# Rescue multirotor with life ring

**Who needs it, and why**
- Beach lifeguards, harbour crews and lake wardens. A swimmer in trouble 300 m out needs something to hold before a boat arrives.
- We sell through dealers, who train the crews and do the repairs.

**What it is**
- A remotely piloted multirotor that carries a life ring, drops it on command and sends back a steady live picture.

**The ring**
- The ring with its lines weighs 2.4 kg and must come free under a pull of 1.5 g.
- It stays on if power or radio fails. After the drop, no line may hang from the aircraft.
- Opening at least 400 mm; net buoyancy at least 100 N in fresh water.

**The camera**
- Up to 0.5 kg, on a 1/4-20 screw, fed with 12 V.
- Steadied in pan, roll and tilt. It looks from straight down to 20° above the horizon, and 150° to either side.

**Flight**
- Runs on the 22.2 V six-cell packs that dealers stock; hovering power 1,200 W with the ring.
- Hovers for 7 minutes with ring and camera, with a fifth of the charge left.
- One stopped lift motor must not bring it down on a swimmer.
- At most 11 kg with ring and camera, and 1.6 m across the turning blades, to launch from a small boat's deck.

**Use and abuse**
- Salt spray and blown sand, with a rinse after use.
- A 3 g landing on one side, after the drop and with the camera on.
- A dealer replaces a broken rotor support or leg within 30 minutes, with hand tools.

**Business**
- 100 a year. Factory cost at most €4,000.
- We are a small drone workshop: €15,000 for all tooling, and 20 hours of assembly per aircraft.

The designer's answer:

# From the brief to an eight-rotor rescue aircraft

## The loads that matter

I take 9.4 kg at take-off with the ring and 9.9 kg with the camera, so 97 N. The limit of 11 kg makes 108 N. After the drop, 7.5 kg remains; a 3 g landing on one side puts 7.5 × 9.81 × 3 = 221 N under one leg. The ring at 1.5 g pulls 2.4 × 9.81 × 1.5 = 35 N.

## Staying up on what is left

When a rotor stops, stopping the one opposite too is the simplest way to keep the aircraft level. With 14 × 5.5 inch propellers, which give 23 N each, the limit of 108 N decides:

| Rotors | Left to lift | Thrust each | Result |
|---|---|---|---|
| 4 | 2 | 54 N | can't hold its attitude |
| 6 | 4 | 27 N | needs a larger motor and propeller |
| 8 | 6 | 18 N | within 23 N, but can't hold its heading |

Eight it is, with the opposite rotor kept running to hold the heading. With lift, tilt and heading balanced over the seven left, the busiest gives 0.177 × 108 = 19 N. Its motor then gives 19/23 × 0.45 = 0.37 N m, just over its rating of 0.35, until the aircraft lands. At the estimated 9.9 kg it gives 0.34; near the limit, its heat on the way home has to be worked out, or a larger motor fitted. In a normal hover with the camera it gives 0.24 N m. Full thrust takes 0.45 N m, for short spells only, against a peak of 0.5.

The motors stand on a 1,050 mm circle, 402 mm apart. That leaves 46 mm between blade tips and makes 1,406 mm across the blades.

## A frame without big moulds

A moulded shell would be clean, but at 100 a year its tooling would eat the budget. Aluminium tube is as stiff as our carbon laminate (about 70 GPa), but the eight arms alone, 230 cm³, would gain about 0.26 kg. So the frame is carbon tube and plate, joined by split aluminium clamps.

The cost aim decides the tube. One size, 22 × 20 mm, serves arms, legs, cross tube and gimbal, so one clamp profile does nearly everything.

At full thrust an arm bends by 23 × 415³ / (3 × 70,000 × 3,645) = 2.1 mm. Its stress is 23 × 420 / 331 = 29 MPa, perhaps three times that at the edge of its key hole, against 600. M3 key screws at both ends hold each motor upright.

## The camera looks down through the ring's opening

A camera on the nose would see past the ring, but would need the battery as a counterweight. I hang it under the hub, so fitting or removing a camera hardly moves the balance. Eighteen rubber balls carry the gimbal. If they let go, four pins with washers catch it after 4 mm.

Three direct-drive motors give 0.18 N m continuously and 0.3 at peak:

- **Roll:** the tilt motor, 0.146 kg at 97 mm, asks 0.14 N m. The camera sits 15.5 mm to the other side and takes back 0.08. Even without a camera the motor copes.
- **Tilt:** the 0.2 kg tilt frame has its centre at most 46 mm from the axis, so 0.09 N m. The camera must balance near the axis. The slot for its screw lies 20 to 42 mm behind the axis, so alone it would suit only a camera whose weight lies that far ahead of its screw. Nearer the axis, the camera tube leaves 2 mm under the plate, too little for a screw's head. So a 7.5 mm slide plate is held by the slot's screw, and carries a second camera screw 22 mm further forward: from 2 mm ahead of the axis to 20 mm behind it. A camera whose weight then lies 13.5 mm above the axis asks 0.5 × 9.81 × 0.0135 = 0.07 N m, against the pull of the hanging frame.
- **Pan:** the axis is vertical and carries no weight torque when level.

The roll motor's two 6800 bearings sit only 6 mm apart. With 1.1 kg about 110 mm ahead, each carries 1.1 × 9.81 × 110 / 6 = 198 N, or 590 N at 3 g, against 840 N static. The tilt frame gets a second bearing on its far side. Its wires pass through a hollow pivot pin.

## Letting go of the ring

An electromagnet would drop the ring when power fails. A servo-held hook would load the servo all day. I choose a sliding pin across a 10 mm gap in which both slings' eyes hang. The slings pull mainly across the pin, and the shut crank stands at dead centre, so the ring's weight doesn't turn the servo.

The 11 mm crank and 44 mm link draw the 3.9 mm stainless pin back 21.7 mm, which leaves its tip 3.7 mm inside the bush. Dry friction is (0.45 + 0.25) × 35 = 25 N while both ends of the pin are held. Once its tip leaves the far hole, the pin overhangs and presses harder on the bush, and so does the slanting link. I take 40 N, so 40 × 0.0113 = 0.45 N m, against 0.6 rated and 1.9 at stall.

The gimbal fills the middle, so the release sits on one skid. The other sling crosses under the gimbal to a free round turn on the second skid. Both slings are knotted to the ring and leave with it.

## Short legs, and a ring below them

The ring's underside hangs about 110 mm below the skids' bumpers. Legs long enough to clear it would be heavier and bend the cross tube more. So the aircraft takes off standing on the foam ring, and lands on its skids after the drop.

Each leg ends in a fork on a 5 mm shoulder screw and seats on an aluminium tongue. The landing moment is 221 × 87 mm = 19 N m, which would press the edge of a seat without play at about 93 MPa. Reamed in pairs, lug and socket would have hardly any play, but no spare leg would fit. So one jig reams them all, each hole within 0.02 mm of its place from the seat. Two pieces then differ by at most 0.04 mm, which 5.03 mm holes allow on a 4.98 mm screw. The play can reach 0.05 + 0.04 = 0.09 mm at the seat, or 0.09 × 307 / 9.4 = 2.9 mm at the skid. Then only the seat's edge bears the landing: 19,200 / 9.4 = 2,040 N on a width of 7 mm. At the alloy's yield of 276 MPa that flattens a strip of 2,040 / (7 × 276) = 1.1 mm, so hard landings can add play.

## Pieces and processes

| Pieces | Material | Process and what it asks |
|---|---|---|
| Hub, deck, gimbal plates, discs | carbon-epoxy sheet, 2 mm | routed; flat, with round inner corners |
| Arms, legs, gimbal tubes | carbon-epoxy tube | sawn; holes drilled in jigs |
| Clamps, motor mounts, lugs, cheeks, slide plate | aluminium 6061-T6 | milled, anodised |
| Motor caps | aluminium 6063-T6 | sawn from an extrusion, then milled |
| Motor floors | aluminium 5052-H32 | laser-cut, 1.5 mm |
| Camera plate | aluminium 6061-T6 | laser-cut, 4 mm, countersunk |
| Mast foot, propeller nuts, cross tube's plugs | aluminium 6061-T6 | turned |
| Release and pivot pins | stainless steel 316 | turned, passivated |
| Tees, release body and cover | PA12 | powder printed; no mould |
| Bush, link | acetal | turned; milled |
| Bumpers | EPDM | compression moulded |
| Ring | integral-skin foam | moulded whole in a two-part mould |

Motors, propellers, controllers, flight electronics, servo, battery and bearings are bought.

## Current and cables

At its 0.5 N m peak a 400 rpm/V motor draws 0.5 / 0.0239 = 21 A. Eight draw 168 A, so the battery plug and power board are rated for 180 A. Each speed controller has its own 30 A fuse. The release servo has its own fuse and regulator, so a jam can't starve the flight controller.

Motor leads run inside the arms. The gimbal's harness passes through hollow shafts and tubes. The servo's lead is tied outside the leg, clear of the gimbal.

## Building and mending it

1. Build the hub upside down, with its 32 screws as studs.
2. Slide in the arms with their motors, key them and tighten.
3. Add the deck with the power board and cross tube, then the gimbal and legs.
4. Fit electronics, mast and battery, check the rotation, then fit the propellers.
5. Rig the ring and try the release on the ground.

A video aerial must be on the transmitter before the battery is plugged in.

## Check against the brief

- **Release under 35 N:** torque met with the dry friction assumed; with sand and salt, and the fall itself, to be tested.
- **Held without power or radio:** to be tested under rotor vibration and with the radio off. At dead centre no steady load turns the crank.
- **No line left hanging:** to be tested. The free round turn could snag, and the taut sling passes only about 7 mm under the gimbal. A snag would tie a swimmer to the aircraft, so the last 25 mm of each sling, next to its knot on the ring, is a weak link: polyester thread in a loose orange sleeve, chosen to part at 45 N. That is above the ring's 35 N and below half the spare thrust, (184 − 74) / 2 = 55 N. The caught cord would still hang from the aircraft, but hold nobody. That would miss the brief, so if the turn ever snags, a second release on the near skid must replace it. That the link parts at that load when knotted, wet and worn, that it holds in gusts, and that 55 N at one skid can't tip the aircraft, is to be tested too.
- **Ring:** met. The opening is 447 mm inside the bands; 14.3 litres less 2.4 kg leave 117 N.
- **Camera mounting:** the 1/4-20 screw and the 12 V feed are met; 0.5 kg is met for a camera whose weight lies between 2 mm behind its screw and 42 mm ahead of it. Up to 20 mm it stands on the slide plate, at a cost of 7.5 mm in height; beyond that the slide plate comes off.
- **Live picture:** to be tested for steadiness and, like the control link, at 300 m. The transmitter's aerial comes with the ground station and is not part of this design.
- **Camera angles:** met, with 30° up, 90° down and 170° each way. The ring blocks part of the oblique view until it drops, roughly 30° to 50° below the horizon; whether crews can search like that has to be asked. The limits exist only in software, so all three axes need hard stops to spare the harness and the sling.
- **Hovering power, 1,200 W:** to be tested. Ideal power is 634 W, so it needs 53% overall efficiency.
- **Hover time:** about 8 minutes (222 Wh × 0.8 / 1,300 W); to be tested. The pack has the six cells and 22.2 V asked for; which capacities the dealers stock is still to be asked.
- **One motor stopped:** thrust suffices; control to be tested, above all in heading, since opposite rotors turn the same way. With the opposite one off, two rotors would need 108 / 4 = 27 N each to hold it; so the flight controller is set to keep that one running, which takes about 19 N at most.
- **Battery failure above a swimmer:** missed, as one pack feeds all eight motors. Two separately protected 5 Ah packs must replace it; either alone can carry the hover's 59 A. Each needs its own plug, leads and fuse, and an electronic diode that keeps a shorted pack from draining the other. Their room, heat and mass have to be worked out.
- **Mass and span:** the span is met, at 1,406 mm against 1,600. The mass isn't shown: 9.9 kg against 11 is an estimate without the second pack's plug, leads, fuse and diodes, which must be added before weighing.
- **3 g landing:** to be tested. The cross tube sees 177 MPa at its outer key holes, with peaks perhaps three times higher, so 531 against 600; the deck plate sees about 250 MPa, and more round its holes. Both must be worked out there, and thickened if they fall short. The edges of the legs' seats can yield, which adds play, so they need a longer seat or steel facings.
- **Salt and sand:** to be tested. Most screws are A4 stainless, but motors and gimbal bearings are not sealed, and need sealed bearings and coated windings. Aluminium corrodes against carbon once its anodising is scratched, so those joints need sealing. Bare boards would corrode, so they are varnished once soldered, with their sockets masked.
- **Dealer repair:** for an arm, to be timed, as the deck may have to come down. The spare for the arm with the aerials must come with their base and tubes already bonded. For a leg, to be timed too. The lug is bonded to the cross tube, so a socket paired with it would mean replacing the landing gear as a set; reamed in the common jig, any spare leg with its socket fits. Three screws hold it, and on the release's side two cable ties: at 5 minutes each, 25 minutes. Its play is to be tested.
- **Cost, tooling and hours:** not costed. The parts must be priced against €4,000, the moulds, the jigs and the caps' extrusion die against €15,000, and a first build timed against 20 hours. Stock tube, shared clamps and printed fittings serve them.

## Not yet safe above a swimmer

The model that follows still has the single battery. The two packs must be in it before its release, and the sling links and the heading with a rotor stopped must have passed their tests.

design.py (build123d, millimetres) builds the pieces and their assembly, and ends with product, the parts list, where each made piece names the folder of its shop programs. Its other words: bodies: what moves as one, the first standing still; joins: how the copies of a body hold; joints: a tree, each at 0 in the pose drawn; loops: pins that close a linkage; cables: drawn only; order: each copy with the way it comes from, and how far; show: about six seconds of the product at work; yearly: how many are made in a year; spec: the ratings, loads, sizes and flows of such a product; drives: what moves each axis; tools: tool points with their payload; balances: it walks, flies, swims or balances; tolerances: datums, sizes and fits that matter, by piece. Part 1 of 4:

FILE: design.py
"""Rescue octocopter: eight arms, T-legs, a three-axis gimbal, and a life ring on a pin release.

Heights are from the plane of the arms; the skids run along x, the cross tube along y.
"""

import math

from build123d import *


# Stock
TUBE_D, TUBE_WALL = 22, 1
TUBE_R = TUBE_D / 2
PLATE_T = 2
CARBON_STOCK = "carbon-epoxy laminate, 3K twill, E 70 GPa, 600 MPa"
LAMINATE = "phenolic laminate"
M3_CLEAR, M25_CLEAR, M3_SINK = 3.2, 2.7, 6.72
BUTTON_HEADS = {2.5: (4.7, 1.4, 1.5), 3: (5.7, 1.65, 2)}  # diameter, height, key
WASHER_T = 0.5
GLUE_GAP = 0.1
LEAD_IN = 0.5
WIRE_HOLE = 8
GROMMET_D, GROMMET_BORE, GROMMET_LIP = 11, 6, 1
TIE_W, TIE_T, TIE_HEAD = 2.5, 1, (4.7, 5, 3.6)

# Split clamps
CLAMP_W, CLAMP_H, CLAMP_SLIT = 36, 13, 0.25
CLAMP_BOLT = 14.5
WIDE_T, NARROW_T = 10, 6
STRAP_EAR = 8
CLAMP_FACE = CLAMP_H + PLATE_T
KEY_HOLE = 3.1  # in a tube, for the tip of the M3 key screw in a clamp's crown

# Hub
ARMS = 8
ARM_STEP = 360 / ARMS
MOTOR_CIRCLE = 1050
MOTOR_AT = MOTOR_CIRCLE / 2
HUB_CLAMPS = (72, 105)
HUB_R, HUB_LOBE, HUB_BAY = 116, 24, 110
HUB_WINDOW = ((76, 5), (94, 9))  # from the centre and radius of each end
HUB_OPENING = 108
LEAD_WINDOW_X, LEAD_WINDOW = 45, (20, 64, 4)
TRIM_T, TRIM_LIP = 0.8, 1.5
ARM_ROOT = 62
SLEEVE_FROM, SLEEVE_WALL = 297, 0.5
DECK_R, DECK_LOBE, DECK_GAP = 108, 20, 12
DECK_NOTCH = (70, 7)  # opens each bay, so that fingers reach the plug in it
DECK_Z = -CLAMP_FACE - DECK_GAP - PLATE_T
HARNESS_X = -24
ESC_AT, ESC = 58, (44, 22, 10)
ESC_CAP_D, ESC_CAP_L = 6.5, 10
BOARD_T = 2
POWER_BOARD_AF, POWER_BOARD_HOLES = 80, (60, 26)
SHORT_SPACER, LONG_SPACER = 6, 8
POWER_BOARD_Z = DECK_Z + PLATE_T + SHORT_SPACER
ESC_PAD_AT, ESC_PAD_Y, CONTROLLER_PADS, SERVO_PADS = 35, 5.5, (-9, 21), (15, 15.5)
ESC_LEAD_HOLE, BATTERY_LEAD_HOLE = 2.2, 5  # for 14 and 8 AWG
BATTERY_PAD_ANGLE, BATTERY_PAD_AT, BATTERY_PAD_Y = -ARM_STEP / 2, 17, 7
ESC_LEAD_D, BATTERY_LEAD_D, PHASE_Z = 3, 6.5, 2.2
ESC_LEAD_Z = POWER_BOARD_Z - ESC_LEAD_D / 2
SUPPLY_PLUG_AT, SUPPLY_PLUG, SUPPLY_POLES = 76, (24, 16, 8), 7.2  # XT60 pair
MOTOR_PLUG_AT, HARNESS_PLUG_Z, SMALL_PLUG = 67, -42.5, (22, 12, 5)  # MR30 pairs

# Motor mount: the motor's axis is at x = 0, and the arm comes from -x
MOUNT_BACK, MOUNT_SHOULDER, MOUNT_WALL = -63, -27, -21
MOUNT_BOLTS = (-58, -32)
CAP_X = sum(MOUNT_BOLTS) / 2
MOUNT_WAIST, MOUNT_WAIST_L = 15, 16
CAP_L, CAP_GAP = MOUNT_SHOULDER - MOUNT_BACK, 0.5
PLATFORM_R, PLATFORM_T = 24, 5
PLATFORM_HOLE, COUNTERBORE_D, COUNTERBORE_DEPTH = 9, 6.5, 1.8
FLOOR_T, FLOOR_W = 1.5, 32
FLOOR_Z = FLOOR_T - CLAMP_H
POST_D = 5
POSTS = [(20, -5.5), (20, 5.5)]
FLOOR_HOLES = POSTS + [(-24, -12.5), (-24, 12.5)]
FLOOR_TAP = 6
ARM_L = MOTOR_AT + MOUNT_SHOULDER - ARM_ROOT

# Outrunner 3515: four M3 on a 25 mm circle, M6 propeller stud
MOTOR_PCD = 25
BASE_D, BASE_T = 34, 5
BASE_VENTS = 12
BELL_D, BELL_FROM, BELL_SEAM, BELL_TO, BELL_CROWN = 42, 5.5, 23, 25, 33
PROP_SEAT_D, PROP_SEAT, STUD_D, STUD_TOP = 20, 36, 6, 53
STATOR_D, STATOR_H, STATOR_Z, STATOR_SLOTS = 35, 15, 8, 18
STATOR_TUBE_D, STATOR_TUBE_H, MOTOR_SHAFT = 14, 23, 4
MOTOR_BEARING, MOTOR_BEARINGS_AT = (4, 9, 4), (2, 19)  # size 684

# Bought propeller 14 x 5.5 inch, which gives 23 N for 0.45 N m at 7200 rpm, and its nut
PROP_HUB_D, PROP_HUB_H, PROP_BORE, PROP_DRAFT = 15, 9, 6.1, 1
PROP_ANGLES = (64, 58, 40, 72, 52, 56, 36, 44)
BLADE = [  # radius, width, thickness, angle, rise
    (3, 10, 4.2, 2, 0), (10, 11.5, 4.2, 9, 0), (21, 16, 4.1, 21, 0.5), (36, 25, 3.8, 26, 1.3), (56, 34, 3.6, 21, 2),
    (81, 38, 3.4, 15.5, 2.7), (110, 36, 3, 11.5, 3.3), (138, 30, 2.4, 9.5, 3.7), (160, 23, 1.8, 8, 3.9), (172, 16, 1.3, 7.5, 4),
    (178, 8, 0.9, 7, 4),
]
BLADE_EDGE = 0.4
AIRFOIL = [(0.04, 0.5), (0.14, 0.87), (0.3, 1), (0.5, 0.9), (0.75, 0.53)]  # share of the width from the nose, and of the thickness
NUT_D, NUT_TIP_D, NUT_H, NUT_COLLAR, NUT_ROUND = 12, 4.5, 19, 1, 1
NUT_THREAD = 10  # M6
TOMMY_D, TOMMY_Z = 2.5, 14.5

# Battery, tray and electronics
TRAY_GAP, TRAY_L, TRAY_W, TRAY_END_W, TRAY_TAPER = 25, 200, 74, 52, 70
TRAY_Z = CLAMP_FACE + TRAY_GAP
TRAY_TOP = TRAY_Z + PLATE_T
TRAY_POSTS = [(sx * x, sy * y) for x, y in ((89, 19), (30, 23)) for sx in (-1, 1) for sy in (-1, 1)]
BATTERY_X, BATTERY_L, BATTERY_W, CELL_T, CELLS, VOLTS = -1, 146, 60, 10.5, 6, 22.2
CUSHION = (130, 36, 6)
TERMINAL_Y, TERMINAL = -20, (7.5, 16, 15)  # the taped lump where the leads leave the pack
BATTERY_Z, BATTERY_H = TRAY_TOP + CUSHION[2], CELLS * CELL_T
BELTS_X, BELT_W, BELT_T = (-21, 39), 10, 1.5
PATCH_X, PATCH = -17, (22, 46, 1.5)
PAD, PAD_T = 22, 2
SHELF = CLAMP_FACE + PAD_T
CONTROLLER = (50, 36, 14)
IMU_AT, IMU = (5, -80), (36, 30, 26)
RECEIVER_AT, RECEIVER = (22, -47), (40, 20, 11)
SERVO_REGULATOR_AT = (22, 47)
PLUG_ANGLE, PLUG_AT, PLUG, PLUG_POLES = 2.5 * ARM_STEP, 94, (52, 28, 15), 13  # battery socket and plug with 8 mm pins
SOCKET_PART, PLUG_EAR_T, PLUG_EARS = 22, 3, [(10, -18), (10, 18)]
MONITOR_AT, MONITOR, MONITOR_LEAN = (-58, 94), (26, 32, 9), 20

# GPS mast and aerials
MAST_X, MAST_D, MAST_SINK, MAST_TOP = 86, 4, 18, 188
FOOT_D, FOOT_T, FOOT_BODY_D, FOOT_SHOULDER, FOOT_NECK_D, FOOT_H = 28, 2.5, 13, 18, 7, 28
FOOT_PCD = 20
MAST_Z = TRAY_TOP + FOOT_H - MAST_SINK + 2
SEAT_D, SEAT_T, SEAT_STEM_D, SEAT_H, SEAT_SINK = 34, 2, 7, 10, 7
GPS_D, GPS_T, GPS_SEAM, GPS_GLAND = 53, 9, 3.2, (4.5, 2.5)
GPS_LEAD_D, MAST_TIES = 2.5, (134, 77)
LAMP_Z, LAMP, HOLDER_T = 110, (6, 22, 26), 7
AERIAL_X, AERIAL_BASE_TOP, AERIAL_FOOT = 165, 46, (2.5, 36)
AERIAL_LEAN, AERIAL_D, AERIAL_WALL, AERIAL_L = 17.5, 3, 0.75, 103
AERIAL_SADDLE = (14, 14, 2)  # length, width, wall

# Landing gear
CROSS_Z, CROSS_L = -50, 362
SADDLE_CLAMPS, SADDLE = (-41, -26, 26, 41), (40, 98)
PLUG_L, PLUG_HEAD, PLUG_BORE = 16, 1.5, 4
LEG_Y, LEG_PIVOT_Z, LEG_SPLAY, LEG_REACH = 170, -76, 16.5, 307
SKID_Y = LEG_Y + LEG_REACH * math.sin(math.radians(LEG_SPLAY))
SKID_Z = LEG_PIVOT_Z - LEG_REACH * math.cos(math.radians(LEG_SPLAY))
LUG_W, LUG_H, TONGUE_T, TONGUE_PLAY, TONGUE_ROOT, FORK_DEPTH = 18, 15, 7, 0.1, 2.6, 7
LUG_INBOARD = 7  # of the leg's screw, so that the slanted seat reaches equally far to either side
LEG_SCREW = (5, 16, 4, 8, 9, 4)  # diameter and length of shoulder, thread and head
LEG_REAM = 5.03  # lets any socket fit any lug, though their holes may differ by 0.04 from the seat
LUG_DROP = CROSS_Z - LEG_PIVOT_Z
FORK_D, FORK_TOP, FORK_FLATS, SOCKET_D, SOCKET_FLOOR, SOCKET_L = 20, 7, 16.5, 26, 14, 41
SOCKET_CONE = (8, 12)
TEE_FLOOR, TEE_H, TEE_BOLTS, TEE_BARREL_D, TEE_BARREL_L = 9, 34, (14, 29), 17, 60
LEG_L = LEG_REACH - SOCKET_FLOOR - TEE_FLOOR
LEG_PLUG_L = TEE_H - TEE_FLOOR
LEG_TIES, CROSS_TIE, TIED_LEAD_D = (50, 255), 155, 2.8  # below the leg's pivot, and along the cross tube
SKID_SLEEVE_D, SKID_SLEEVE_L = 12, 182
SKID_D, SKID_L = 9.9, 400
BUMPER_NECK, BUMPER_BODY, BUMPER_CAP = (14, 6), (21, 15), (16, 9)  # diameter, length
BUMPER_GRIP, BUMPER_BORE = 25, 9.3

# Dampers
DISC_D, BALLS, BALL_CIRCLE = 126, 18, 55
BALL_D, BALL_NECK, BALL_BUTTON, BALL_BUTTON_T = 14, 6.5, 9.5, 1.6
UPPER_DISC_Z, UPPER_DISC_HOLE = CROSS_Z - CLAMP_FACE, 40
LOWER_DISC_Z = UPPER_DISC_Z - BALL_D - PLATE_T
DISC_WINDOW_AT, DISC_WINDOW_D = 35, 16
CATCHES, CATCH_AT, CATCH_ANGLE, CATCH_L, CATCH_HOLE, CATCH_WASHER = 4, 42, 55, 20, 10, (15, 1)  # anti-drop pins, which the lower disc meets after 4 mm

# Gimbal: x runs back along the boom
PAN, ROLL, TILT = 24, -65, -18
GM_D, GM_H, GM_BASE_H, GM_BOSS_D = 55, 16, 8, 24
GM_PCD, GM_THREAD, GM_SQUARE = 16, 4.5, 29  # four M3 in the rotor, four in the base
GM_CLAMPS = (-21, 21)
GM_SHAFT, GM_BORE, ENCODER_D, ENCODER_T = 10, 7, 20, 6
GM_BEARING, GM_BEARINGS_AT, GM_TUBE_D = (10, 19, 5), (0, 6), 22  # size 6800
BOOM_Z = LOWER_DISC_Z - GM_H - LONG_SPACER - CLAMP_FACE
BOOM_FROM, BOOM_CLAMPS = -60, (95, 110)
BOOM_PLATE_R, BOOM_PLATE_NOSE = 29, 40
POST_X, POST_TOP, POST_BOTTOM, POST_CLAMPS = 132, -92, -274, (-97, -144)
BOOM_TO = POST_X - TUBE_R - 1
CORNER = [(90, -151), (153, -151), (153, -92), (121, -92), (90, -100)]
CORNER_SLOT_AT, CORNER_SLOT = (147, -122), (13, 4)
REAR_PLATE_Z, REAR_PLATE_H = -124, 68
REGULATOR_AT, REGULATOR, REGULATOR_LEAN = (104, -154), (26, 16, 7), 20
HARNESS_EXIT_Z, HEAD_HOLE = -188, 6
DRIVER_POSTS, DRIVER_GAP, DRIVER_BOARD = (-201, -269), 25, (78, 50)
DRIVER_X, DRIVER_Z = POST_X + TUBE_R + DRIVER_GAP, sum(DRIVER_POSTS) / 2
GIMBAL_SOCKETS = {"harness": (27, 19), "regulator": (13, 20), "sensor": (-28, 20), "pan": (25, -20.5), "roll": (9.5, -20.5), "tilt": (-14, -20.5)}
SOCKET_H = 6
VTX_Z, VTX, VTX_ROUND = -233, (38, 22, 14), 3
CRADLE_FOOT_D, CRADLE_GAP, CRADLE_T = 7, 4, 2
CRADLE_H = CRADLE_GAP + CRADLE_T
ROLL_Z = -236
ROLL_FACE = POST_X - CLAMP_FACE - LONG_SPACER - GM_H
ROLL_TUBE_X, ROLL_TUBE_L, ROLL_CLAMPS = ROLL_FACE - CLAMP_FACE, 280, (-35, -27, 27, 35)
SIDE_Y, SIDE_ROOT = 120, ROLL_TUBE_X - CLAMP_W / 2 - 1
GUSSET_ARM_CLAMPS, GUSSET_TUBE_CLAMPS = (-38, -25), (-9, 9)
TILT_X = -30
MOTOR_ARM_TIP, MOTOR_ARM_CLAMPS = -7, (-2, 12)
PIVOT_ARM_TIP, PIVOT_ARM_CLAMPS = -24, (-21, -9)
GUARD_NOSE = 12
CHEEK_Y = SIDE_Y - CLAMP_FACE - GM_H
CHEEK_T, CHEEK_D, CHEEK_DROP = 6, 26, 46
PIVOT_BEARING = (8, 16, 5)  # size 688
HOUSING_D, HOUSING_H, HOUSING_HOLE = 26, 7, 13
HOUSING_SCREWS = [(0, 10.5), (-10.5, 0), (0, -10.5)]
PIN_SHOULDER_D, PIN_BORE, PIN_MOUTH, PIN_PLAY = 10.5, 5, 5.8, 0.05
PIN_SHOULDER_L = GM_H - PIVOT_BEARING[2]
CAMERA_Y, CAMERA_CLAMPS = -15.5, (-16.5, 16.5)
CAMERA_PLATE, CAMERA_TONGUE, CAMERA_PLATE_T = (38, 44), (50, 30), 4
CAMERA_SLOT, CAMERA_SCREW_X = (20, 42, 6.6), 33  # for a 1/4-20 camera screw
SLIDE_T, SLIDE_W, SLIDE_PITCH, SLIDE_SINK = 7.5, 26, 22, (12.5, 3.5)  # pitch of its two screws; diameter and depth for the front one's head
CAMERA_RISE = 35  # from the plate to the centre of gravity of a camera of 0.5 kg, whose lens brings it ahead of the screw
SENSOR_DROP, SENSOR = 23, (16, 14, 6)
CAMERA_PLUG_AT, CAMERA_PLUG = (-14, 55, -14), (12, 5, 14)  # MR30

# Release: the origin is on the servo's axis, under its ears
RELEASE_X, RELEASE_SKID, RELEASE_RISE = -133, 6.4, 19  # it stands on top of the skid, clear of ground and ring
SERVO_L, SERVO_W, SERVO_UP, SERVO_DOWN, SERVO_NOSE = 40.4, 20, 10, 26.7, 10.1
SERVO_EARS, SERVO_EAR_T, SERVO_PITCH = 54.5, 2.5, (49.5, 10)
SERVO_MID = SERVO_NOSE - SERVO_L / 2
SERVO_HOLES = [(SERVO_MID + sx * SERVO_PITCH[0] / 2, sz * SERVO_PITCH[1] / 2) for sx in (-1, 1) for sz in (-1, 1)]
SPLINE_D, SPLINE_ROOT, SPLINE_TEETH, SERVO_COLLAR, SPLINE_TOP = 5.9, 5.3, 25, 11.6, 15.4
CRANK_R, CRANK_SWING, CRANK_T, CRANK_FLOOR, CRANK_HUB, CRANK_EYE_D = 11, 165, 3, 1.2, (11, 3.5), 7
LINK_L, LINK_T, LINK_W, LINK_BORE = 44, 3.7, 8, 4.1
LINK_Y, SHOULDER = SPLINE_TOP + CRANK_T, 4
LINK_SCREW = (4, SHOULDER, 3, 4, 7, 2.5)
GUIDE_X, GAP_X, FINGER_X, RELEASE_END = 63, 83, 93, 101  # where the guide, the gap for the slings' eyes and the finger begin, and the end
GAP_MID = (GAP_X + FINGER_X) / 2
BOLT_D, BOLT_HEAD_D, BOLT_HEAD_L, BOLT_FLATS = 3.9, 8, 8, 6
BOLT_X, BOLT_Y = CRANK_R + LINK_L, LINK_Y - BOLT_FLATS / 2
BOLT_L = RELEASE_END - BOLT_X
BUSH_D, BUSH_PRESS, BUSH_BORE, BUSH_FLANGE, FINGER_HOLE = 8, 0.05, 4.1, (11, 1.5), 4.3
BACK_T, GUIDE_FRONT, GUIDE_TOP, RELEASE_FLOOR, SPINE_T = 6, 23, 8, -12.6, 12
COVER = [(-40, RELEASE_FLOOR), (GUIDE_X, RELEASE_FLOOR), (GUIDE_X, GUIDE_TOP), (45, GUIDE_TOP), (6, 17.6), (-40, 17.6)]
COVER_H, COVER_WALL, COVER_PLAY, COVER_BOSS_D, COVER_BOLTS = 27.5, 1.6, 0.25, 6.4, [(-26, 14), (50, -9)]

# Life ring
RING_R, RING_A, RING_B, RING_SEAM = 285, 60, 42.5, 0.6
RING_AT, RING_TIP = (10, 0, -434), 3
BANDS, BAND_ANGLE, BAND_W, BAND_T, BAND_NECK = 4, 33, 90, 0.8, 1
LAP_R = RING_R - 15  # inside this the webbing lies double, for 130 mm
ROPE_D, SLING_D, SLING_ANGLE = 10, 3.5, 96
EYE_L, EYES_APART = 15, 4.4
WEAK_D, WEAK_L = 2, 25  # the sling's weak link, which parts at 45 N
TURN_X, KNOT_ANGLE = -41, 60  # the round turn on the near skid, and the knots on the ring's section
ROPE_BODY_D, STRAND_D, STRANDS, ROPE_LAY = 6, 5, 3, 56
ROPE_R = RING_R + RING_A + 2 * BAND_T + BAND_NECK + ROPE_D / 2
BIGHTS = [  # the grab line between one band and the next
    [(205, 292, -432), (140, 312, -403), (80, 308, -374), (35, 292, -361), (-15, 302, -372), (-70, 334, -404)],
    [(-285, 205, -455), (-326, 108, -522), (-336, 42, -558), (-337, -25, -575), (-335, -80, -550), (-326, -122, -490)],
    # This one lies beside the near skid and not round it, so that the ring can fall free
    [(-215, -261, -397), (-163, -276, -378), (-118, -282, -364), (-86, -278, -357), (-54, -275, -367), (-20, -274, -378), (17, -273, -382), (42, -272, -372),
     (53, -272, -354), (72, -280, -343), (76, -297, -356), (78, -320, -387), (90, -339, -415), (114, -341, -434)],
    [(268, -242, -467), (297, -196, -505), (320, -145, -556), (338, -92, -582), (354, -23, -577), (362, 42, -552), (358, 98, -505)],
]
DROP = 90
ARM_Z = 587

UP = (Align.CENTER, Align.CENTER, Align.MIN)
DOWN = (Align.CENTER, Align.CENTER, Align.MAX)
X, Y, Z = Vector(1, 0, 0), Vector(0, 1, 0), Vector(0, 0, 1)


def polar(r, angle, across=0):
    """The point r along a ray at that angle, and across to its left."""
    c, s = math.cos(math.radians(angle)), math.sin(math.radians(angle))
    return r * c - across * s, r * s + across * c


def bolts_at(*xs, y=0):
    """The two screws of each clamp on a tube that runs along x."""
    return [(x, y + s * CLAMP_BOLT) for x in xs for s in (-1, 1)]


def bolts_across(*ys, x=0):
    """The two screws of each clamp on a tube that runs along y."""
    return [(x + s * CLAMP_BOLT, y) for y in ys for s in (-1, 1)]


HUB_BOLTS = [polar(r, ARM_STEP * k, s * CLAMP_BOLT) for k in range(ARMS) for r in HUB_CLAMPS for s in (-1, 1)]
HUB_KEYS = [polar(HUB_CLAMPS[1], ARM_STEP * k) for k in range(ARMS)]
SADDLE_KEYS = [(0, y) for y in SADDLE_CLAMPS]
DECK_BOLTS = [polar(HUB_CLAMPS[0], ARM_STEP * k, s * CLAMP_BOLT) for k in range(0, ARMS, 2) for s in (-1, 1)]
POWER_BOARD_BOLTS = [(sx * POWER_BOARD_HOLES[0] / 2, sy * POWER_BOARD_HOLES[1] / 2) for sx in (-1, 1) for sy in (-1, 1)]
MOTOR_BOLTS = [polar(MOTOR_PCD / 2, 45 + 90 * k) for k in range(4)]
FOOT_BOLTS = [polar(FOOT_PCD / 2, 45 + 90 * k) for k in range(4)]
PLUG_BOLTS = [polar(PLUG_AT + x, PLUG_ANGLE, y) for x, y in PLUG_EARS]
DRIVER_BOLTS = [(z - DRIVER_Z, 0) for z in DRIVER_POSTS]
GM_ROTOR_BOLTS = [polar(GM_PCD / 2, 45 + 90 * k) for k in range(4)]
GM_BASE_BOLTS = [(sx * GM_SQUARE / 2, sy * GM_SQUARE / 2) for sx in (-1, 1) for sy in (-1, 1)]
BALLS_AT = [polar(BALL_CIRCLE, 360 / BALLS * k) for k in range(BALLS)]
CATCHES_AT = [polar(CATCH_AT, CATCH_ANGLE + 360 / CATCHES * k) for k in range(CATCHES)]
CORNER_BOLTS = bolts_at(*BOOM_CLAMPS, y=BOOM_Z) + bolts_across(*POST_CLAMPS, x=POST_X)
GUSSET_BOLTS = bolts_at(*GUSSET_ARM_CLAMPS) + bolts_across(*GUSSET_TUBE_CLAMPS)
CAMERA_BOLTS = bolts_across(*CAMERA_CLAMPS)
FLYING = Pos(0, 0, ARM_Z)
RING_FRAME = Pos(RING_AT) * Rot(0, RING_TIP, 0)


# Tubes


def tube(d, wall, start, end, holes=()):
    """A tube along z. A hole is (z, diameter, side): through the +x wall (1), the -x wall (-1) or both (0)."""
    with BuildPart() as part:
        with BuildSketch(Plane.XY.offset(start)):
            Circle(d / 2)
            Circle(d / 2 - wall, mode=Mode.SUBTRACT)
        extrude(amount=end - start)
        for z, size, side in holes:
            with BuildSketch(Plane.YZ):
                with Locations((0, z)):
                    Circle(size / 2)
            extrude(amount=d * (side or 1), both=not side, mode=Mode.SUBTRACT)
    return part.part


TUBES = {  # diameter, wall, start, end, holes
    "arm": (TUBE_D, TUBE_WALL, 0, ARM_L, [(r - ARM_ROOT, KEY_HOLE, 1) for r in (HUB_CLAMPS[1], MOTOR_AT + CAP_X)]),
    "heading_sleeve": (TUBE_D + GLUE_GAP + 2 * SLEEVE_WALL, SLEEVE_WALL, 0, MOTOR_AT + MOUNT_BACK - SLEEVE_FROM, []),
    "aerial_tube": (AERIAL_D, AERIAL_WALL, 0, AERIAL_L, []),
    "cross_tube": (TUBE_D, TUBE_WALL, -CROSS_L / 2, CROSS_L / 2, [(y, KEY_HOLE, 0) for y in SADDLE_CLAMPS]),
    "leg": (TUBE_D, TUBE_WALL, -LEG_L, 0, [(z - TEE_FLOOR - LEG_L, M3_CLEAR, 0) for z in TEE_BOLTS]),
    "skid_sleeve": (SKID_SLEEVE_D, TUBE_WALL, -SKID_SLEEVE_L / 2, SKID_SLEEVE_L / 2, []),
    "skid": (SKID_D, TUBE_WALL, -SKID_L / 2, SKID_L / 2, []),
    "boom": (TUBE_D, TUBE_WALL, BOOM_FROM, BOOM_TO, [(0, WIRE_HOLE, 1)]),
    "post": (TUBE_D, TUBE_WALL, POST_BOTTOM, POST_TOP, [(BOOM_Z, WIRE_HOLE, -1), (HARNESS_EXIT_Z, WIRE_HOLE, 1), (ROLL_Z, WIRE_HOLE, 0)]
             + [(z, size, side) for z in DRIVER_POSTS for size, side in ((M3_CLEAR, 1), (HEAD_HOLE, -1))]),
    "roll_tube": (TUBE_D, TUBE_WALL, -ROLL_TUBE_L / 2, ROLL_TUBE_L / 2, [(0, WIRE_HOLE, 1), (-SIDE_Y, WIRE_HOLE, -1), (SIDE_Y, WIRE_HOLE, -1)]),
    "motor_arm": (TUBE_D, TUBE_WALL, MOTOR_ARM_TIP, SIDE_ROOT, []),
    "pivot_arm": (TUBE_D, TUBE_WALL, PIVOT_ARM_TIP, SIDE_ROOT, []),
    "camera_tube": (TUBE_D, TUBE_WALL, -CHEEK_Y, CHEEK_Y, []),
}


def make_arm():
    return tube(*TUBES["arm"])


def make_heading_sleeve():
    return tube(*TUBES["heading_sleeve"])


def make_aerial_tube():
    return tube(*TUBES["aerial_tube"])


def make_cross_tube():
    return tube(*TUBES["cross_tube"])


def make_leg():
    return tube(*TUBES["leg"])


def make_skid_sleeve():
    return tube(*TUBES["skid_sleeve"])


def make_skid():
    return tube(*TUBES["skid"])


def make_boom():
    return tube(*TUBES["boom"])


def make_post():
    return tube(*TUBES["post"])


def make_roll_tube():
    return tube(*TUBES["roll_tube"])


def make_motor_arm():
    return tube(*TUBES["motor_arm"])


def make_pivot_arm():
    return tube(*TUBES["pivot_arm"])


def make_camera_tube():
    return tube(*TUBES["camera_tube"])


def make_mast():
    with BuildPart() as mast:
        Cylinder(MAST_D / 2, MAST_TOP - MAST_Z, align=UP)
    return mast.part


# Plates


def outline(points, radius):
    """A polygon with round corners."""
    with BuildSketch() as shape:
        with BuildLine():
            FilletPolyline(*points, radius=radius, close=True)
        make_face()
    face = shape.face()
    return face if face.normal_at().Z > 0 else -face


def pear(a, ra, b, rb):
    """Two circles on the x axis, joined by their tangents."""
    lean = math.degrees(math.acos((ra - rb) / (b - a)))
    (ax, ay), (bx, by) = polar(ra, lean), polar(rb, lean)
    with BuildSketch() as shape:
        with BuildLine():
            ThreePointArc((a + ax, ay), (a - ra, 0), (a + ax, -ay))
            Line((a + ax, -ay), (b + bx, -by))
            ThreePointArc((b + bx, -by), (b + rb, 0), (b + bx, by))
            Line((b + bx, by), (a + ax, ay))
        make_face()
    return shape.sketch


def hub_sketch():
    """A lobe for each arm, and a window in each bay between two arms."""
    corners = [p for k in range(ARMS) for p in (polar(HUB_R, ARM_STEP * k, -HUB_LOBE), polar(HUB_R, ARM_STEP * k, HUB_LOBE), polar(HUB_BAY, ARM_STEP * (k + 0.5)))]
    rim, window = outline(corners, 8), pear(*HUB_WINDOW[0], *HUB_WINDOW[1])
    with BuildSketch() as shape:
        add(rim)
        with PolarLocations(0, ARMS, ARM_STEP / 2):
            add(window, mode=Mode.SUBTRACT)
    return shape.sketch


def make_top_plate():
    with BuildPart() as plate:
        extrude(hub_sketch(), PLATE_T, dir=Z)
        with BuildSketch():
            with GridLocations(2 * LEAD_WINDOW_X, 0, 2, 1):
                RectangleRounded(*LEAD_WINDOW)
        extrude(amount=PLATE_T, mode=Mode.SUBTRACT)
        with Locations(HUB_BOLTS + HUB_KEYS + TRAY_POSTS + PLUG_BOLTS):
            Hole(M3_CLEAR / 2)
    return plate.part


def make_bottom_plate():
    with BuildPart() as plate:
        extrude(hub_sketch(), PLATE_T, dir=Z)
        Hole(HUB_OPENING / 2)
        with Locations(HUB_BOLTS):
            Hole(M3_CLEAR / 2)
    return plate.part


def make_deck_plate():
    corners = [polar(r, ARM_STEP * (k + step), s * half) for k in range(ARMS) for step, (r, half) in ((0, (DECK_R, DECK_LOBE)), (0.5, DECK_NOTCH)) for s in (-1, 1)]
    with BuildPart() as plate:
        extrude(outline(corners, 5), PLATE_T, dir=Z)
        with Locations(DECK_BOLTS + POWER_BOARD_BOLTS + bolts_across(*SADDLE_CLAMPS)):
            Hole(M3_CLEAR / 2)
        with Locations((HARNESS_X, 0)):
            Hole(WIRE_HOLE / 2)
    return plate.part


def make_battery_tray():
    side = [(-TRAY_L / 2, TRAY_END_W / 2), (-TRAY_TAPER, TRAY_W / 2), (TRAY_TAPER, TRAY_W / 2), (TRAY_L / 2, TRAY_END_W / 2)]
    with BuildPart() as tray:
        extrude(outline(side + [(x, -y) for x, y in side[::-1]], 6), PLATE_T)
        with BuildSketch():
            with Locations([(x, s * (BATTERY_W + BELT_T) / 2) for x in BELTS_X for s in (-1, 1)]):
                SlotCenterToCenter(BELT_W + 1, 4)
        extrude(amount=PLATE_T, mode=Mode.SUBTRACT)
        with Locations(TRAY_POSTS + [(MAST_X + x, y) for x, y in FOOT_BOLTS]):
            Hole(M3_CLEAR / 2)
    return tray.part


def make_saddle_plate():
    with BuildPart() as plate:
        with BuildSketch():
            RectangleRounded(*SADDLE, 4)
            SlotOverall(2 * SADDLE_CLAMPS[2] - 14, 18, rotation=90, mode=Mode.SUBTRACT)
        extrude(amount=PLATE_T)
        with Locations(bolts_across(*SADDLE_CLAMPS) + SADDLE_KEYS):
            Hole(M3_CLEAR / 2)
    return plate.part


def make_upper_disc():
    with BuildPart() as disc:
        Cylinder(DISC_D / 2, PLATE_T, align=UP)
        Hole(UPPER_DISC_HOLE / 2)
        with Locations(BALLS_AT):
            Hole(BALL_NECK / 2)
        with Locations(bolts_across(*SADDLE_CLAMPS) + SADDLE_KEYS + CATCHES_AT):
            Hole(M3_CLEAR / 2)
    return disc.part


def make_lower_disc():
    with BuildPart() as disc:
        Cylinder(DISC_D / 2, PLATE_T, align=UP)
        Hole(WIRE_HOLE / 2)
        with Locations(BALLS_AT):
            Hole(BALL_NECK / 2)
        with Locations(CATCHES_AT):
            Hole(CATCH_HOLE / 2)
        with PolarLocations(DISC_WINDOW_AT, CATCHES, CATCH_ANGLE - 180 / CATCHES):
            Hole(DISC_WINDOW_D / 2)
        with Locations(GM_ROTOR_BOLTS):
            Hole(M3_CLEAR / 2)
    return disc.part


def make_boom_plate():
    with BuildPart() as plate:
        extrude(pear(12 - BOOM_PLATE_NOSE, 12, 0, BOOM_PLATE_R), PLATE_T, dir=Z)
        Hole(WIRE_HOLE / 2)
        with Locations(GM_BASE_BOLTS + bolts_at(*GM_CLAMPS)):
            Hole(M3_CLEAR / 2)
    return plate.part


def make_corner_plate():
    with BuildPart() as plate:
        extrude(outline(CORNER, 2), PLATE_T)
        with BuildSketch():
            with Locations(CORNER_SLOT_AT):
                SlotOverall(*CORNER_SLOT, rotation=90)
        extrude(amount=PLATE_T, mode=Mode.SUBTRACT)
        with Locations(CORNER_BOLTS):
            Hole(M3_CLEAR / 2)
    return plate.part


def make_rear_plate():
    with BuildPart() as plate:
        with BuildSketch():
            RectangleRounded(REAR_PLATE_H, 2 * CLAMP_H - 2 * GLUE_GAP, 3)
            SlotOverall(REAR_PLATE_H / 2, 12, mode=Mode.SUBTRACT)
        extrude(amount=PLATE_T)
    return plate.part


def make_post_plate():
    with BuildPart() as plate:
        with BuildSketch():
            RectangleRounded(2 * GM_CLAMPS[-1] + 8, 2 * CLAMP_BOLT + 10, 4)
        extrude(amount=PLATE_T)
        Hole(WIRE_HOLE / 2)
        with Locations(GM_BASE_BOLTS + bolts_at(*GM_CLAMPS)):
            Hole(M3_CLEAR / 2)
    return plate.part


def make_roll_plate():
    with BuildPart() as plate:
        with BuildSketch():
            RectangleRounded(2 * CLAMP_BOLT + 10, 2 * ROLL_CLAMPS[-1] + 8, 4)
        extrude(amount=PLATE_T)
        Hole(WIRE_HOLE / 2)
        with Locations(GM_ROTOR_BOLTS + bolts_across(*ROLL_CLAMPS)):
            Hole(M3_CLEAR / 2)
    return plate.part


def make_gusset():
    tip, root, half = GUSSET_ARM_CLAMPS[0] - 4, GUSSET_ARM_CLAMPS[1] + 4, CLAMP_BOLT + 4
    side = [(tip, half), (root, half), (-half + 4, GUSSET_TUBE_CLAMPS[1] + 4), (half, GUSSET_TUBE_CLAMPS[1] + 4)]
    with BuildPart() as plate:
        extrude(outline(side + [(x, -y) for x, y in side[::-1]], 3), PLATE_T)
        with BuildSketch():
            with Locations((sum(GUSSET_ARM_CLAMPS) / 2, 0)):
                SlotOverall(20, 7, rotation=90)
            SlotOverall(20, 9)
        extrude(amount=PLATE_T, mode=Mode.SUBTRACT)
        with Locations(GUSSET_BOLTS):
            Hole(M3_CLEAR / 2)
    return plate.part


def arm_plate(nose, nose_half, clamps):
    """The outline of a plate on a side arm, about the tilt axis."""
    root, end, half = clamps[0] - TILT_X - 4, clamps[-1] - TILT_X + 4, CLAMP_BOLT + 4
    side = [(-nose, nose_half), (root, half), (end, half)]
    return outline(side + [(x, -y) for x, y in side[::-1]], 4)


def make_tilt_motor_plate():
    with BuildPart() as plate:
        extrude(arm_plate(GM_SQUARE / 2 + 5, GM_SQUARE / 2 + 5, MOTOR_ARM_CLAMPS), PLATE_T)
        Hole(ENCODER_D / 2 + 0.25)
        with Locations(GM_BASE_BOLTS + bolts_at(*[x - TILT_X for x in MOTOR_ARM_CLAMPS])):
            Hole(M3_CLEAR / 2)
    return plate.part


def make_encoder_guard():
    with BuildPart() as plate:
        extrude(arm_plate(GUARD_NOSE, CLAMP_BOLT, MOTOR_ARM_CLAMPS[:1]), PLATE_T)
        with Locations(bolts_at(MOTOR_ARM_CLAMPS[0] - TILT_X)):
            Hole(M3_CLEAR / 2)
    return plate.part


def make_pivot_plate():
    with BuildPart() as plate:
        extrude(arm_plate(HOUSING_D / 2 + 2, 10, PIVOT_ARM_CLAMPS), PLATE_T)
        Hole(HOUSING_HOLE / 2)
        with Locations(HOUSING_SCREWS):
            Hole(M25_CLEAR / 2)
        with Locations(bolts_at(*[x - TILT_X for x in PIVOT_ARM_CLAMPS])):
            Hole(M3_CLEAR / 2)
    return plate.part


def make_mount_floor():
    side = [(MOUNT_SHOULDER + 0.2, FLOOR_W / 2), (-8, FLOOR_W / 2), (PLATFORM_R, POSTS[1][1] + 3.5)]
    with BuildPart() as floor:
        extrude(outline(side + [(x, -y) for x, y in side[::-1]], 2), FLOOR_T)
        Hole(PLATFORM_HOLE)  # lets the motor's air through
        with Locations(FLOOR_HOLES):
            Hole(M25_CLEAR / 2)
    return floor.part


def make_foam_pad():
    with BuildPart() as pad:
        with BuildSketch():
            RectangleRounded(PAD, PAD, 3)
        extrude(amount=PAD_T)
    return pad.part


def make_battery_cushion():
    with BuildPart() as pad:
        with BuildSketch():
            RectangleRounded(*CUSHION[:2], 5)
        extrude(amount=CUSHION[2])
    return pad.part


def make_power_board():
    with BuildPart() as board:
        with BuildSketch():
            RegularPolygon(POWER_BOARD_AF / 2, ARMS, major_radius=False, rotation=ARM_STEP / 2)
        extrude(amount=BOARD_T)
        with Locations(POWER_BOARD_BOLTS):
            Hole(M3_CLEAR / 2)
        with Locations([polar(ESC_PAD_AT, ARM_STEP * k, s * ESC_PAD_Y) for k in range(ARMS) for s in (-1, 1)]):
            Hole(ESC_LEAD_HOLE / 2)
        with Locations([polar(BATTERY_PAD_AT, BATTERY_PAD_ANGLE, s * BATTERY_PAD_Y) for s in (-1, 1)]):
            Hole(BATTERY_LEAD_HOLE / 2)
    return board.part


def make_gimbal_board():
    with BuildPart() as board:
        with BuildSketch():
            RectangleRounded(*DRIVER_BOARD, 3)
        extrude(amount=BOARD_T)
        with Locations(DRIVER_BOLTS):
            Hole(M3_CLEAR / 2)
    return board.part


# Clamps and motor mounts: the tube runs along z through a clamp, and the half lies on its +y side


def clamp_section(half, high, bore, gap, ear=None):
    """Half a split clamp. With ear, it is an arch between two ears of that height."""
    lip = math.sqrt(bore**2 - (gap + LEAD_IN) ** 2)
    with BuildSketch() as section:
        with Locations((0, gap)):
            Rectangle(2 * half, (ear or high) - gap, align=(Align.CENTER, Align.MIN))
        fillet(section.vertices().group_by(Axis.Y)[-1], 1)
        if ear:
            Circle(high)
            with Locations((0, gap)):
                Rectangle(2 * half, 2 * high, align=(Align.CENTER, Align.MAX), mode=Mode.SUBTRACT)
            fillet([v for v in section.vertices() if abs(v.Y - ear) < 1e-6 and abs(v.X) < high], 2.5)
        Circle(bore, mode=Mode.SUBTRACT)
        Polygon((-lip - LEAD_IN, gap), (lip + LEAD_IN, gap), (lip, gap + LEAD_IN), (-lip, gap + LEAD_IN), align=None, mode=Mode.SUBTRACT)
    return section.sketch


def half_clamp(thickness, ear=None, hole=M3_CLEAR):
    with BuildPart() as clamp:
        extrude(clamp_section(CLAMP_W / 2, CLAMP_H, TUBE_R, CLAMP_SLIT, ear), thickness / 2, both=True)
        with Locations(Plane.XZ):
            with GridLocations(2 * CLAMP_BOLT, 0, 2, 1):
                Hole(hole / 2)
    return clamp.part


def make_wide_clamp():
    """Its crown is tapped M3 for a key screw."""
    with BuildPart() as clamp:
        add(half_clamp(WIDE_T))
        with Locations(Plane.XZ):
            Hole(3 / 2)
    return clamp.part


def make_narrow_clamp():
    return half_clamp(NARROW_T)


def make_tapped_clamp():
    """M3 through: a plate's screws go in from the back, a strap's from the front."""
    return half_clamp(NARROW_T, hole=3)


def make_clamp_strap():
    return half_clamp(NARROW_T, STRAP_EAR)


def waist_sketch():
    """The two scallops between a motor mount's screws."""
    with BuildSketch() as scallops:
        with GridLocations(0, 2 * MOUNT_WAIST + 12, 1, 2):
            RectangleRounded(MOUNT_WAIST_L, 12, 3.5)
    return scallops.sketch


def mount_sketch():
    scallops = waist_sketch()
    with BuildSketch() as plan:
        with Locations((MOUNT_BACK / 2, 0)):
            RectangleRounded(-MOUNT_BACK, CLAMP_W, 1)
        Circle(PLATFORM_R)
        fillet([v for v in plan.vertices() if abs(math.hypot(v.X, v.Y) - PLATFORM_R) < 1e-6 and v.X < 0], 4)
        with Locations((CAP_X, 0)):
            add(scallops, mode=Mode.SUBTRACT)
    return plan.sketch


def make_motor_mount():
    with BuildPart() as mount:
        extrude(mount_sketch(), CLAMP_H, dir=-Z)
        for x, z in ((MOUNT_WALL, -PLATFORM_T), (MOUNT_SHOULDER, FLOOR_Z)):
            with Locations((x, 0, z)):
                Box(4 * PLATFORM_R, 4 * PLATFORM_R, CLAMP_H, align=(Align.MIN, Align.CENTER, Align.MAX), mode=Mode.SUBTRACT)
        with Locations([(x, y, FLOOR_Z) for x, y in POSTS]):
            Cylinder(POST_D / 2, -FLOOR_Z - PLATFORM_T, align=UP)
        with BuildSketch(Plane.YZ.offset(MOUNT_BACK)):
            Circle(TUBE_R)
        extrude(amount=CAP_L, mode=Mode.SUBTRACT)
        Hole(PLATFORM_HOLE / 2)
        with Locations(Plane(origin=(0, 0, -PLATFORM_T), x_dir=X, z_dir=-Z)):
            with Locations(MOTOR_BOLTS):
                Cylinder(COUNTERBORE_D / 2, COUNTERBORE_DEPTH, align=DOWN, mode=Mode.SUBTRACT)
                Hole(M3_CLEAR / 2)
        with Locations(bolts_at(*MOUNT_BOLTS)):
            Hole(3 / 2)
        with Locations([(x, y, FLOOR_Z) for x, y in FLOOR_HOLES]):
            Cylinder(2.5 / 2, FLOOR_TAP, align=UP, mode=Mode.SUBTRACT)
    return mount.part


def make_mount_cap():
    scallops = waist_sketch()
    with BuildPart() as cap:
        extrude(clamp_section(CLAMP_W / 2, CLAMP_H, TUBE_R, CAP_GAP, STRAP_EAR), CAP_L / 2, both=True)
        with BuildSketch(Plane.ZX):
            add(scallops)
        extrude(amount=CLAMP_H, mode=Mode.SUBTRACT)
        with Locations(Plane.ZX):
            with GridLocations(MOUNT_BOLTS[1] - MOUNT_BOLTS[0], 2 * CLAMP_BOLT, 2, 2):
                Hole(M3_CLEAR / 2)
            Hole(3 / 2)  # key screw
    return cap.part


# Rotors


def turned(points):
    """The half section of a round piece, from (radius, z) corners."""
    with BuildSketch(Plane.XZ) as section:
        with BuildLine():
            Polyline(*points, close=True)
        make_face()
    return section.sketch


def blade_section(r, width, thick, angle, rise, hand):
    """An airfoil across the blade, sheared to its angle."""
    slope, camber = math.tan(math.radians(angle)), thick - BLADE_EDGE
    belly = 0.5 if r < PROP_HUB_D else 0.075

    def skin(side, share):
        rows = [(0, 0), *AIRFOIL, (1, 0)]
        return [Vector(r, hand * width * (0.5 - s), rise + slope * width * (0.5 - s) + side * (BLADE_EDGE / 2 + share * camber * t)) for s, t in rows]

    back, face = skin(1, 1 - belly), skin(-1, belly)
    stations = [0, *[math.sqrt(s) for s, _ in AIRFOIL], 1]
    return Face(Wire([Edge.make_spline(back, parameters=stations), Edge.make_line(back[-1], face[-1]),
                      Edge.make_spline(face, parameters=stations), Edge.make_line(face[0], back[0])]))


def propeller(hand):
    """Two blades on a hub; hand is 1 for one that turns anticlockwise from above."""
    lean = PROP_HUB_H / 2 * math.tan(math.radians(PROP_DRAFT))
    with BuildPart() as blade:
        loft([blade_section(*row, hand) for row in BLADE])
    with BuildPart() as prop:
        revolve(turned([(0, -PROP_HUB_H / 2), (PROP_HUB_D / 2 - lean, -PROP_HUB_H / 2), (PROP_HUB_D / 2, 0), (PROP_HUB_D / 2 - lean, PROP_HUB_H / 2), (0, PROP_HUB_H / 2)]), Axis.Z)
        with PolarLocations(0, 2):
            add(blade.part)
        Hole(PROP_BORE / 2)
    return prop.part


def make_left_propeller():
    return propeller(1)


def make_right_propeller():
    return propeller(-1)


def propeller_nut():
    with BuildPart() as nut:
        revolve(turned([(0, 0), (NUT_D / 2, 0), (NUT_D / 2, NUT_COLLAR), (NUT_TIP_D / 2, NUT_H), (0, NUT_H)]), Axis.Z)
        fillet(nut.edges().group_by(Axis.Z)[-1], NUT_ROUND)
        Cylinder(STUD_D / 2, NUT_THREAD, align=UP, mode=Mode.SUBTRACT)
        with Locations(Plane.YZ):
            with Locations((0, TOMMY_Z)):
                Hole(TOMMY_D / 2)
    return nut.part


def make_right_hand_nut():
    return propeller_nut()


def make_left_hand_nut():
    """For the rotors that turn clockwise, so that the propeller's drag tightens it."""
    return propeller_nut()


def make_motor_base():
    with BuildPart() as base:
        Cylinder(BASE_D / 2, BASE_T, align=UP)
        with PolarLocations(BASE_D / 2, BASE_VENTS):
            with Locations((0, 0, BASE_T)):
                Box(8, 3.5, 1.5, align=DOWN, mode=Mode.SUBTRACT)  # air inlets
        Cylinder(STATOR_TUBE_D / 2, STATOR_TUBE_H, align=UP)
        Hole(MOTOR_BEARING[1] / 2 - 1)
        with Locations((0, 0, 0), (0, 0, MOTOR_BEARINGS_AT[1])):
            Cylinder(MOTOR_BEARING[1] / 2, MOTOR_BEARINGS_AT[0] + MOTOR_BEARING[2], align=UP, mode=Mode.SUBTRACT)
        with Locations(MOTOR_BOLTS):
            Hole(3 / 2)
    return base.part


def stator(d, bore, z, high, slots, coil):
    """A slotted stack whose coils stand out above and below."""
    with BuildPart() as stack:
        with Locations((0, 0, z + high / 2)):
            Cylinder(d / 2, high)
            Cylinder(d / 2 - 1.5, high + 2 * coil)
            with PolarLocations(d / 2, slots):
                Box(d * 0.4, 1, 3 * high, mode=Mode.SUBTRACT)
        Hole(bore / 2)
    return stack.part


def make_motor_windings():
    return stator(STATOR_D, STATOR_TUBE_D, STATOR_Z, STATOR_H, STATOR_SLOTS, 1.5)


def make_motor_bell():
    gap, seat, shaft = STATOR_D / 2 + 0.3, PROP_SEAT_D / 2, MOTOR_SHAFT / 2
    with BuildPart() as bell:
        revolve(turned([(0, 0), (shaft, 0), (shaft, 1.3), (3, 1.3), (3, 1.9), (shaft, 1.9), (shaft, STATOR_TUBE_H + 0.1), (3, STATOR_TUBE_H + 0.1), (3, BELL_TO), (5, BELL_TO),
                        (5, BELL_CROWN - 2), (seat, BELL_CROWN - 2), (gap, BELL_TO), (gap, BELL_FROM), (BELL_D / 2 - 0.5, BELL_FROM), (BELL_D / 2, BELL_FROM + 0.5),
                        (BELL_D / 2, BELL_SEAM - 0.3), (BELL_D / 2 - 0.3, BELL_SEAM), (BELL_D / 2, BELL_SEAM + 0.3),
                        (BELL_D / 2, BELL_TO + 1), (seat, BELL_CROWN), (seat - 1.5, BELL_CROWN), (seat - 1.5, BELL_CROWN + 1.5), (seat, BELL_CROWN + 1.5), (seat, PROP_SEAT),
                        (STUD_D / 2, PROP_SEAT), (STUD_D / 2, STUD_TOP - LEAD_IN), (STUD_D / 2 - LEAD_IN, STUD_TOP), (0, STUD_TOP)]), Axis.Z)
        with BuildSketch(Plane.XY.offset(BELL_TO + 0.5)):
            with PolarLocations((gap + seat) / 2 + 0.5, 6):
                SlotOverall(11, 6, rotation=90)  # air windows between six spokes
        extrude(amount=BELL_CROWN - BELL_TO, mode=Mode.SUBTRACT)
    return bell.part


def ring(bore, outside, width):
    with BuildPart() as part:
        Cylinder(outside / 2, width, align=UP)
        Hole(bore / 2)
    return part.part


def make_motor_bearing():
    return ring(MOTOR_BEARING[0] + 0.06, *MOTOR_BEARING[1:])


# Mast and aerials

MAST_FOOT = [(FOOT_D / 2, 0), (FOOT_D / 2, FOOT_T), (FOOT_BODY_D / 2, FOOT_T), (FOOT_BODY_D / 2, FOOT_SHOULDER), (FOOT_NECK_D / 2, FOOT_H)]
MAST_SEAT = [(SEAT_D / 2, 0), (SEAT_D / 2, SEAT_T), (SEAT_STEM_D / 2, SEAT_T), (SEAT_STEM_D / 2, SEAT_H - LEAD_IN), (SEAT_STEM_D / 2 - LEAD_IN, SEAT_H)]


def mast_hole(top, depth):
    r = (MAST_D + GLUE_GAP) / 2
    return [(r + 0.3, top), (r, top - 0.3), (r, top - depth), (0, top - depth)]


def make_mast_foot():
    with BuildPart() as foot:
        revolve(turned([(0, 0), *MAST_FOOT, *mast_hole(FOOT_H, TRAY_TOP + FOOT_H - MAST_Z)]), Axis.Z)
        with Locations(FOOT_BOLTS):
            Hole(M3_CLEAR / 2)
    return foot.part


def make_mast_seat():
    with BuildPart() as seat:
        revolve(turned([(0, 0), *MAST_SEAT, *mast_hole(SEAT_H, SEAT_SINK)]), Axis.Z)
    return seat.part

def make_lamp_holder():
    with BuildPart() as holder:
        with BuildSketch():
            Circle(HOLDER_T / 2)
            with Locations((-HOLDER_T / 4, 0)):
                Rectangle(HOLDER_T / 2, HOLDER_T)
            with Locations((1 - HOLDER_T / 2, 0)):
                RectangleRounded(2, LAMP[1], 0.6)
        extrude(amount=LAMP[2] / 2 - 2, both=True)
        Hole(MAST_D / 2 + GLUE_GAP)
    return holder.part


def aerial_plane(side):
    """The foot of an aerial tube, in its base."""
    return Plane(origin=(side * AERIAL_FOOT[0], 0, AERIAL_FOOT[1]), x_dir=Y, z_dir=(side * math.sin(math.radians(AERIAL_LEAN)), 0, math.cos(math.radians(AERIAL_LEAN))))


def make_aerial_base():
    length, width, wall = AERIAL_SADDLE
    with BuildPart() as base:
        with BuildSketch(Plane.YZ):
            Circle(TUBE_R + wall)
            Rectangle(width, TUBE_D, align=(Align.CENTER, Align.MIN), mode=Mode.INTERSECT)
            Rectangle(7, AERIAL_BASE_TOP - 1, align=(Align.CENTER, Align.MIN))
            Circle(TUBE_R + GLUE_GAP / 2, mode=Mode.SUBTRACT)
        extrude(amount=length / 2, both=True)
        with BuildSketch(Plane.XZ):
            with Locations((0, AERIAL_BASE_TOP - 5)):
                RectangleRounded(length + 4, 10, 2)
        extrude(amount=3.5, both=True)
        with BuildSketch(Plane.XZ):
            with Locations((0, AERIAL_FOOT[1] - 11)):
                RectangleRounded(length - 5, 16, 2)  # the aerial wires come in here
        extrude(amount=width, both=True, mode=Mode.SUBTRACT)
        with Locations(aerial_plane(-1), aerial_plane(1)):
            Cylinder(AERIAL_D / 2 + GLUE_GAP, 20, align=UP, mode=Mode.SUBTRACT)
            Cylinder(AERIAL_D / 2 - 0.6, 12, mode=Mode.SUBTRACT)
    return base.part


# Landing gear

TUBE_PLUG = [(TUBE_R - LEAD_IN, 0), (TUBE_R, LEAD_IN), (TUBE_R, PLUG_HEAD), (TUBE_R - TUBE_WALL - GLUE_GAP / 2, PLUG_HEAD),
             (TUBE_R - TUBE_WALL - GLUE_GAP / 2, PLUG_L - LEAD_IN), (TUBE_R - TUBE_WALL - GLUE_GAP / 2 - LEAD_IN, PLUG_L)]
LEG_SOCKET = [(SOCKET_D / 2 - LEAD_IN, -SOCKET_L), (SOCKET_D / 2, LEAD_IN - SOCKET_L), (SOCKET_D / 2, -SOCKET_CONE[1]), (FORK_D / 2, -SOCKET_CONE[0]),
              (FORK_D / 2, FORK_TOP - 2), (FORK_D / 2 - 2, FORK_TOP)]
SOCKET_BORE = [(TUBE_R + GLUE_GAP / 2, -SOCKET_FLOOR), (TUBE_R + GLUE_GAP / 2, LEAD_IN - SOCKET_L), (TUBE_R + GLUE_GAP / 2 + LEAD_IN, -SOCKET_L)]


def make_tube_plug():
    with BuildPart() as plug:
        revolve(turned([(0, 0), *TUBE_PLUG, (0, PLUG_L)]), Axis.Z)
        Hole(PLUG_BORE / 2)
    return plug.part


def lug_section():
    """The lower half of a leg's clamp, with the tongue for the leg."""
    half = clamp_section(CLAMP_W / 2, LUG_H, TUBE_R + GLUE_GAP / 2, CLAMP_SLIT)
    with BuildSketch() as section:
        add(half)
        with Locations((0, LUG_H)):
            Rectangle(TONGUE_T, LUG_DROP - LUG_H + FORK_DEPTH + 3, align=(Align.CENTER, Align.MIN))
        fillet([v for v in section.vertices() if abs(v.Y - LUG_H) < 1e-6 and abs(v.X) < TONGUE_T], TONGUE_ROOT)
    return section.sketch


LUG_END = Pos(0, LUG_DROP, 0) * Rot(LEG_SPLAY - 90, 0, 0) * Pos(0, 0, FORK_DEPTH)


def make_leg_lug():
    """The leg leans toward +z, and its socket seats on the tongue's slanted end."""
    section = lug_section()
    with BuildPart() as lug:
        with BuildSketch(Plane.XY.offset(-LUG_INBOARD)):
            add(section)
        extrude(amount=LUG_W)
        with Locations(LUG_END):
            Box(CLAMP_W, CLAMP_W, CLAMP_W, align=UP, mode=Mode.SUBTRACT)
        with Locations(Plane.XZ):
            with GridLocations(2 * CLAMP_BOLT, 0, 2, 1):
                Hole(3 / 2)
        with Locations(Plane.YZ):
            with Locations((LUG_DROP, 0)):
                Hole(LEG_REAM / 2)
    return lug.part


def make_leg_socket():
    with BuildPart() as socket:
        revolve(turned([*LEG_SOCKET, (0, FORK_TOP), (0, -SOCKET_FLOOR), *SOCKET_BORE]), Axis.Z)
        with Locations((0, 0, -FORK_DEPTH)):
            Box(TONGUE_T + TONGUE_PLAY, SOCKET_D, SOCKET_D, align=UP, mode=Mode.SUBTRACT)
            with GridLocations(FORK_FLATS + 6, 0, 2, 1):
                Box(6, SOCKET_D, SOCKET_D, align=UP, mode=Mode.SUBTRACT)
        with Locations(Plane.YZ):
            Hole(LEG_REAM / 2)
    return socket.part


def make_tee():
    with BuildPart() as tee:
        revolve(turned([(0, -TEE_BARREL_D / 2), (7, -TEE_BARREL_D / 2), (SOCKET_D / 2, 2), (SOCKET_D / 2, TEE_H - LEAD_IN), (SOCKET_D / 2 - LEAD_IN, TEE_H), (0, TEE_H)]), Axis.Z)
        with BuildSketch():
            Polygon((-TEE_BARREL_L / 2, 0), (TEE_BARREL_L / 2, 0), (TEE_BARREL_L / 2, TEE_BARREL_D / 2 - 1), (SOCKET_D / 2, TEE_BARREL_D / 2 + 0.3),
                    (-SOCKET_D / 2, TEE_BARREL_D / 2 + 0.3), (-TEE_BARREL_L / 2, TEE_BARREL_D / 2 - 1), align=None)
        revolve(axis=Axis.X)
        with Locations(Plane.XZ):
            with Locations([(0, z) for z in TEE_BOLTS]):
                Cylinder(3.5, SOCKET_D + 0.4)
                Hole(M3_CLEAR / 2)
        bore = TUBE_R + GLUE_GAP
        revolve(turned([(0, TEE_FLOOR), (bore, TEE_FLOOR), (bore, TEE_H - LEAD_IN), (bore + LEAD_IN, TEE_H), (0, TEE_H)]), Axis.Z, mode=Mode.SUBTRACT)
        with Locations(Plane.YZ):
            Hole(SKID_SLEEVE_D / 2 + GLUE_GAP)
    return tee.part


def make_leg_plug():
    """Fills the leg's foot, so that the tee's screws can't crush the tube."""
    with BuildPart() as plug:
        Cylinder(TUBE_R - TUBE_WALL - GLUE_GAP, LEG_PLUG_L, align=UP)
        chamfer(plug.edges().group_by(Axis.Z)[-1], LEAD_IN)
        with Locations(Plane.YZ):
            with Locations([(0, z - TEE_FLOOR) for z in TEE_BOLTS]):
                Hole(M3_CLEAR / 2 + GLUE_GAP)
    return plug.part
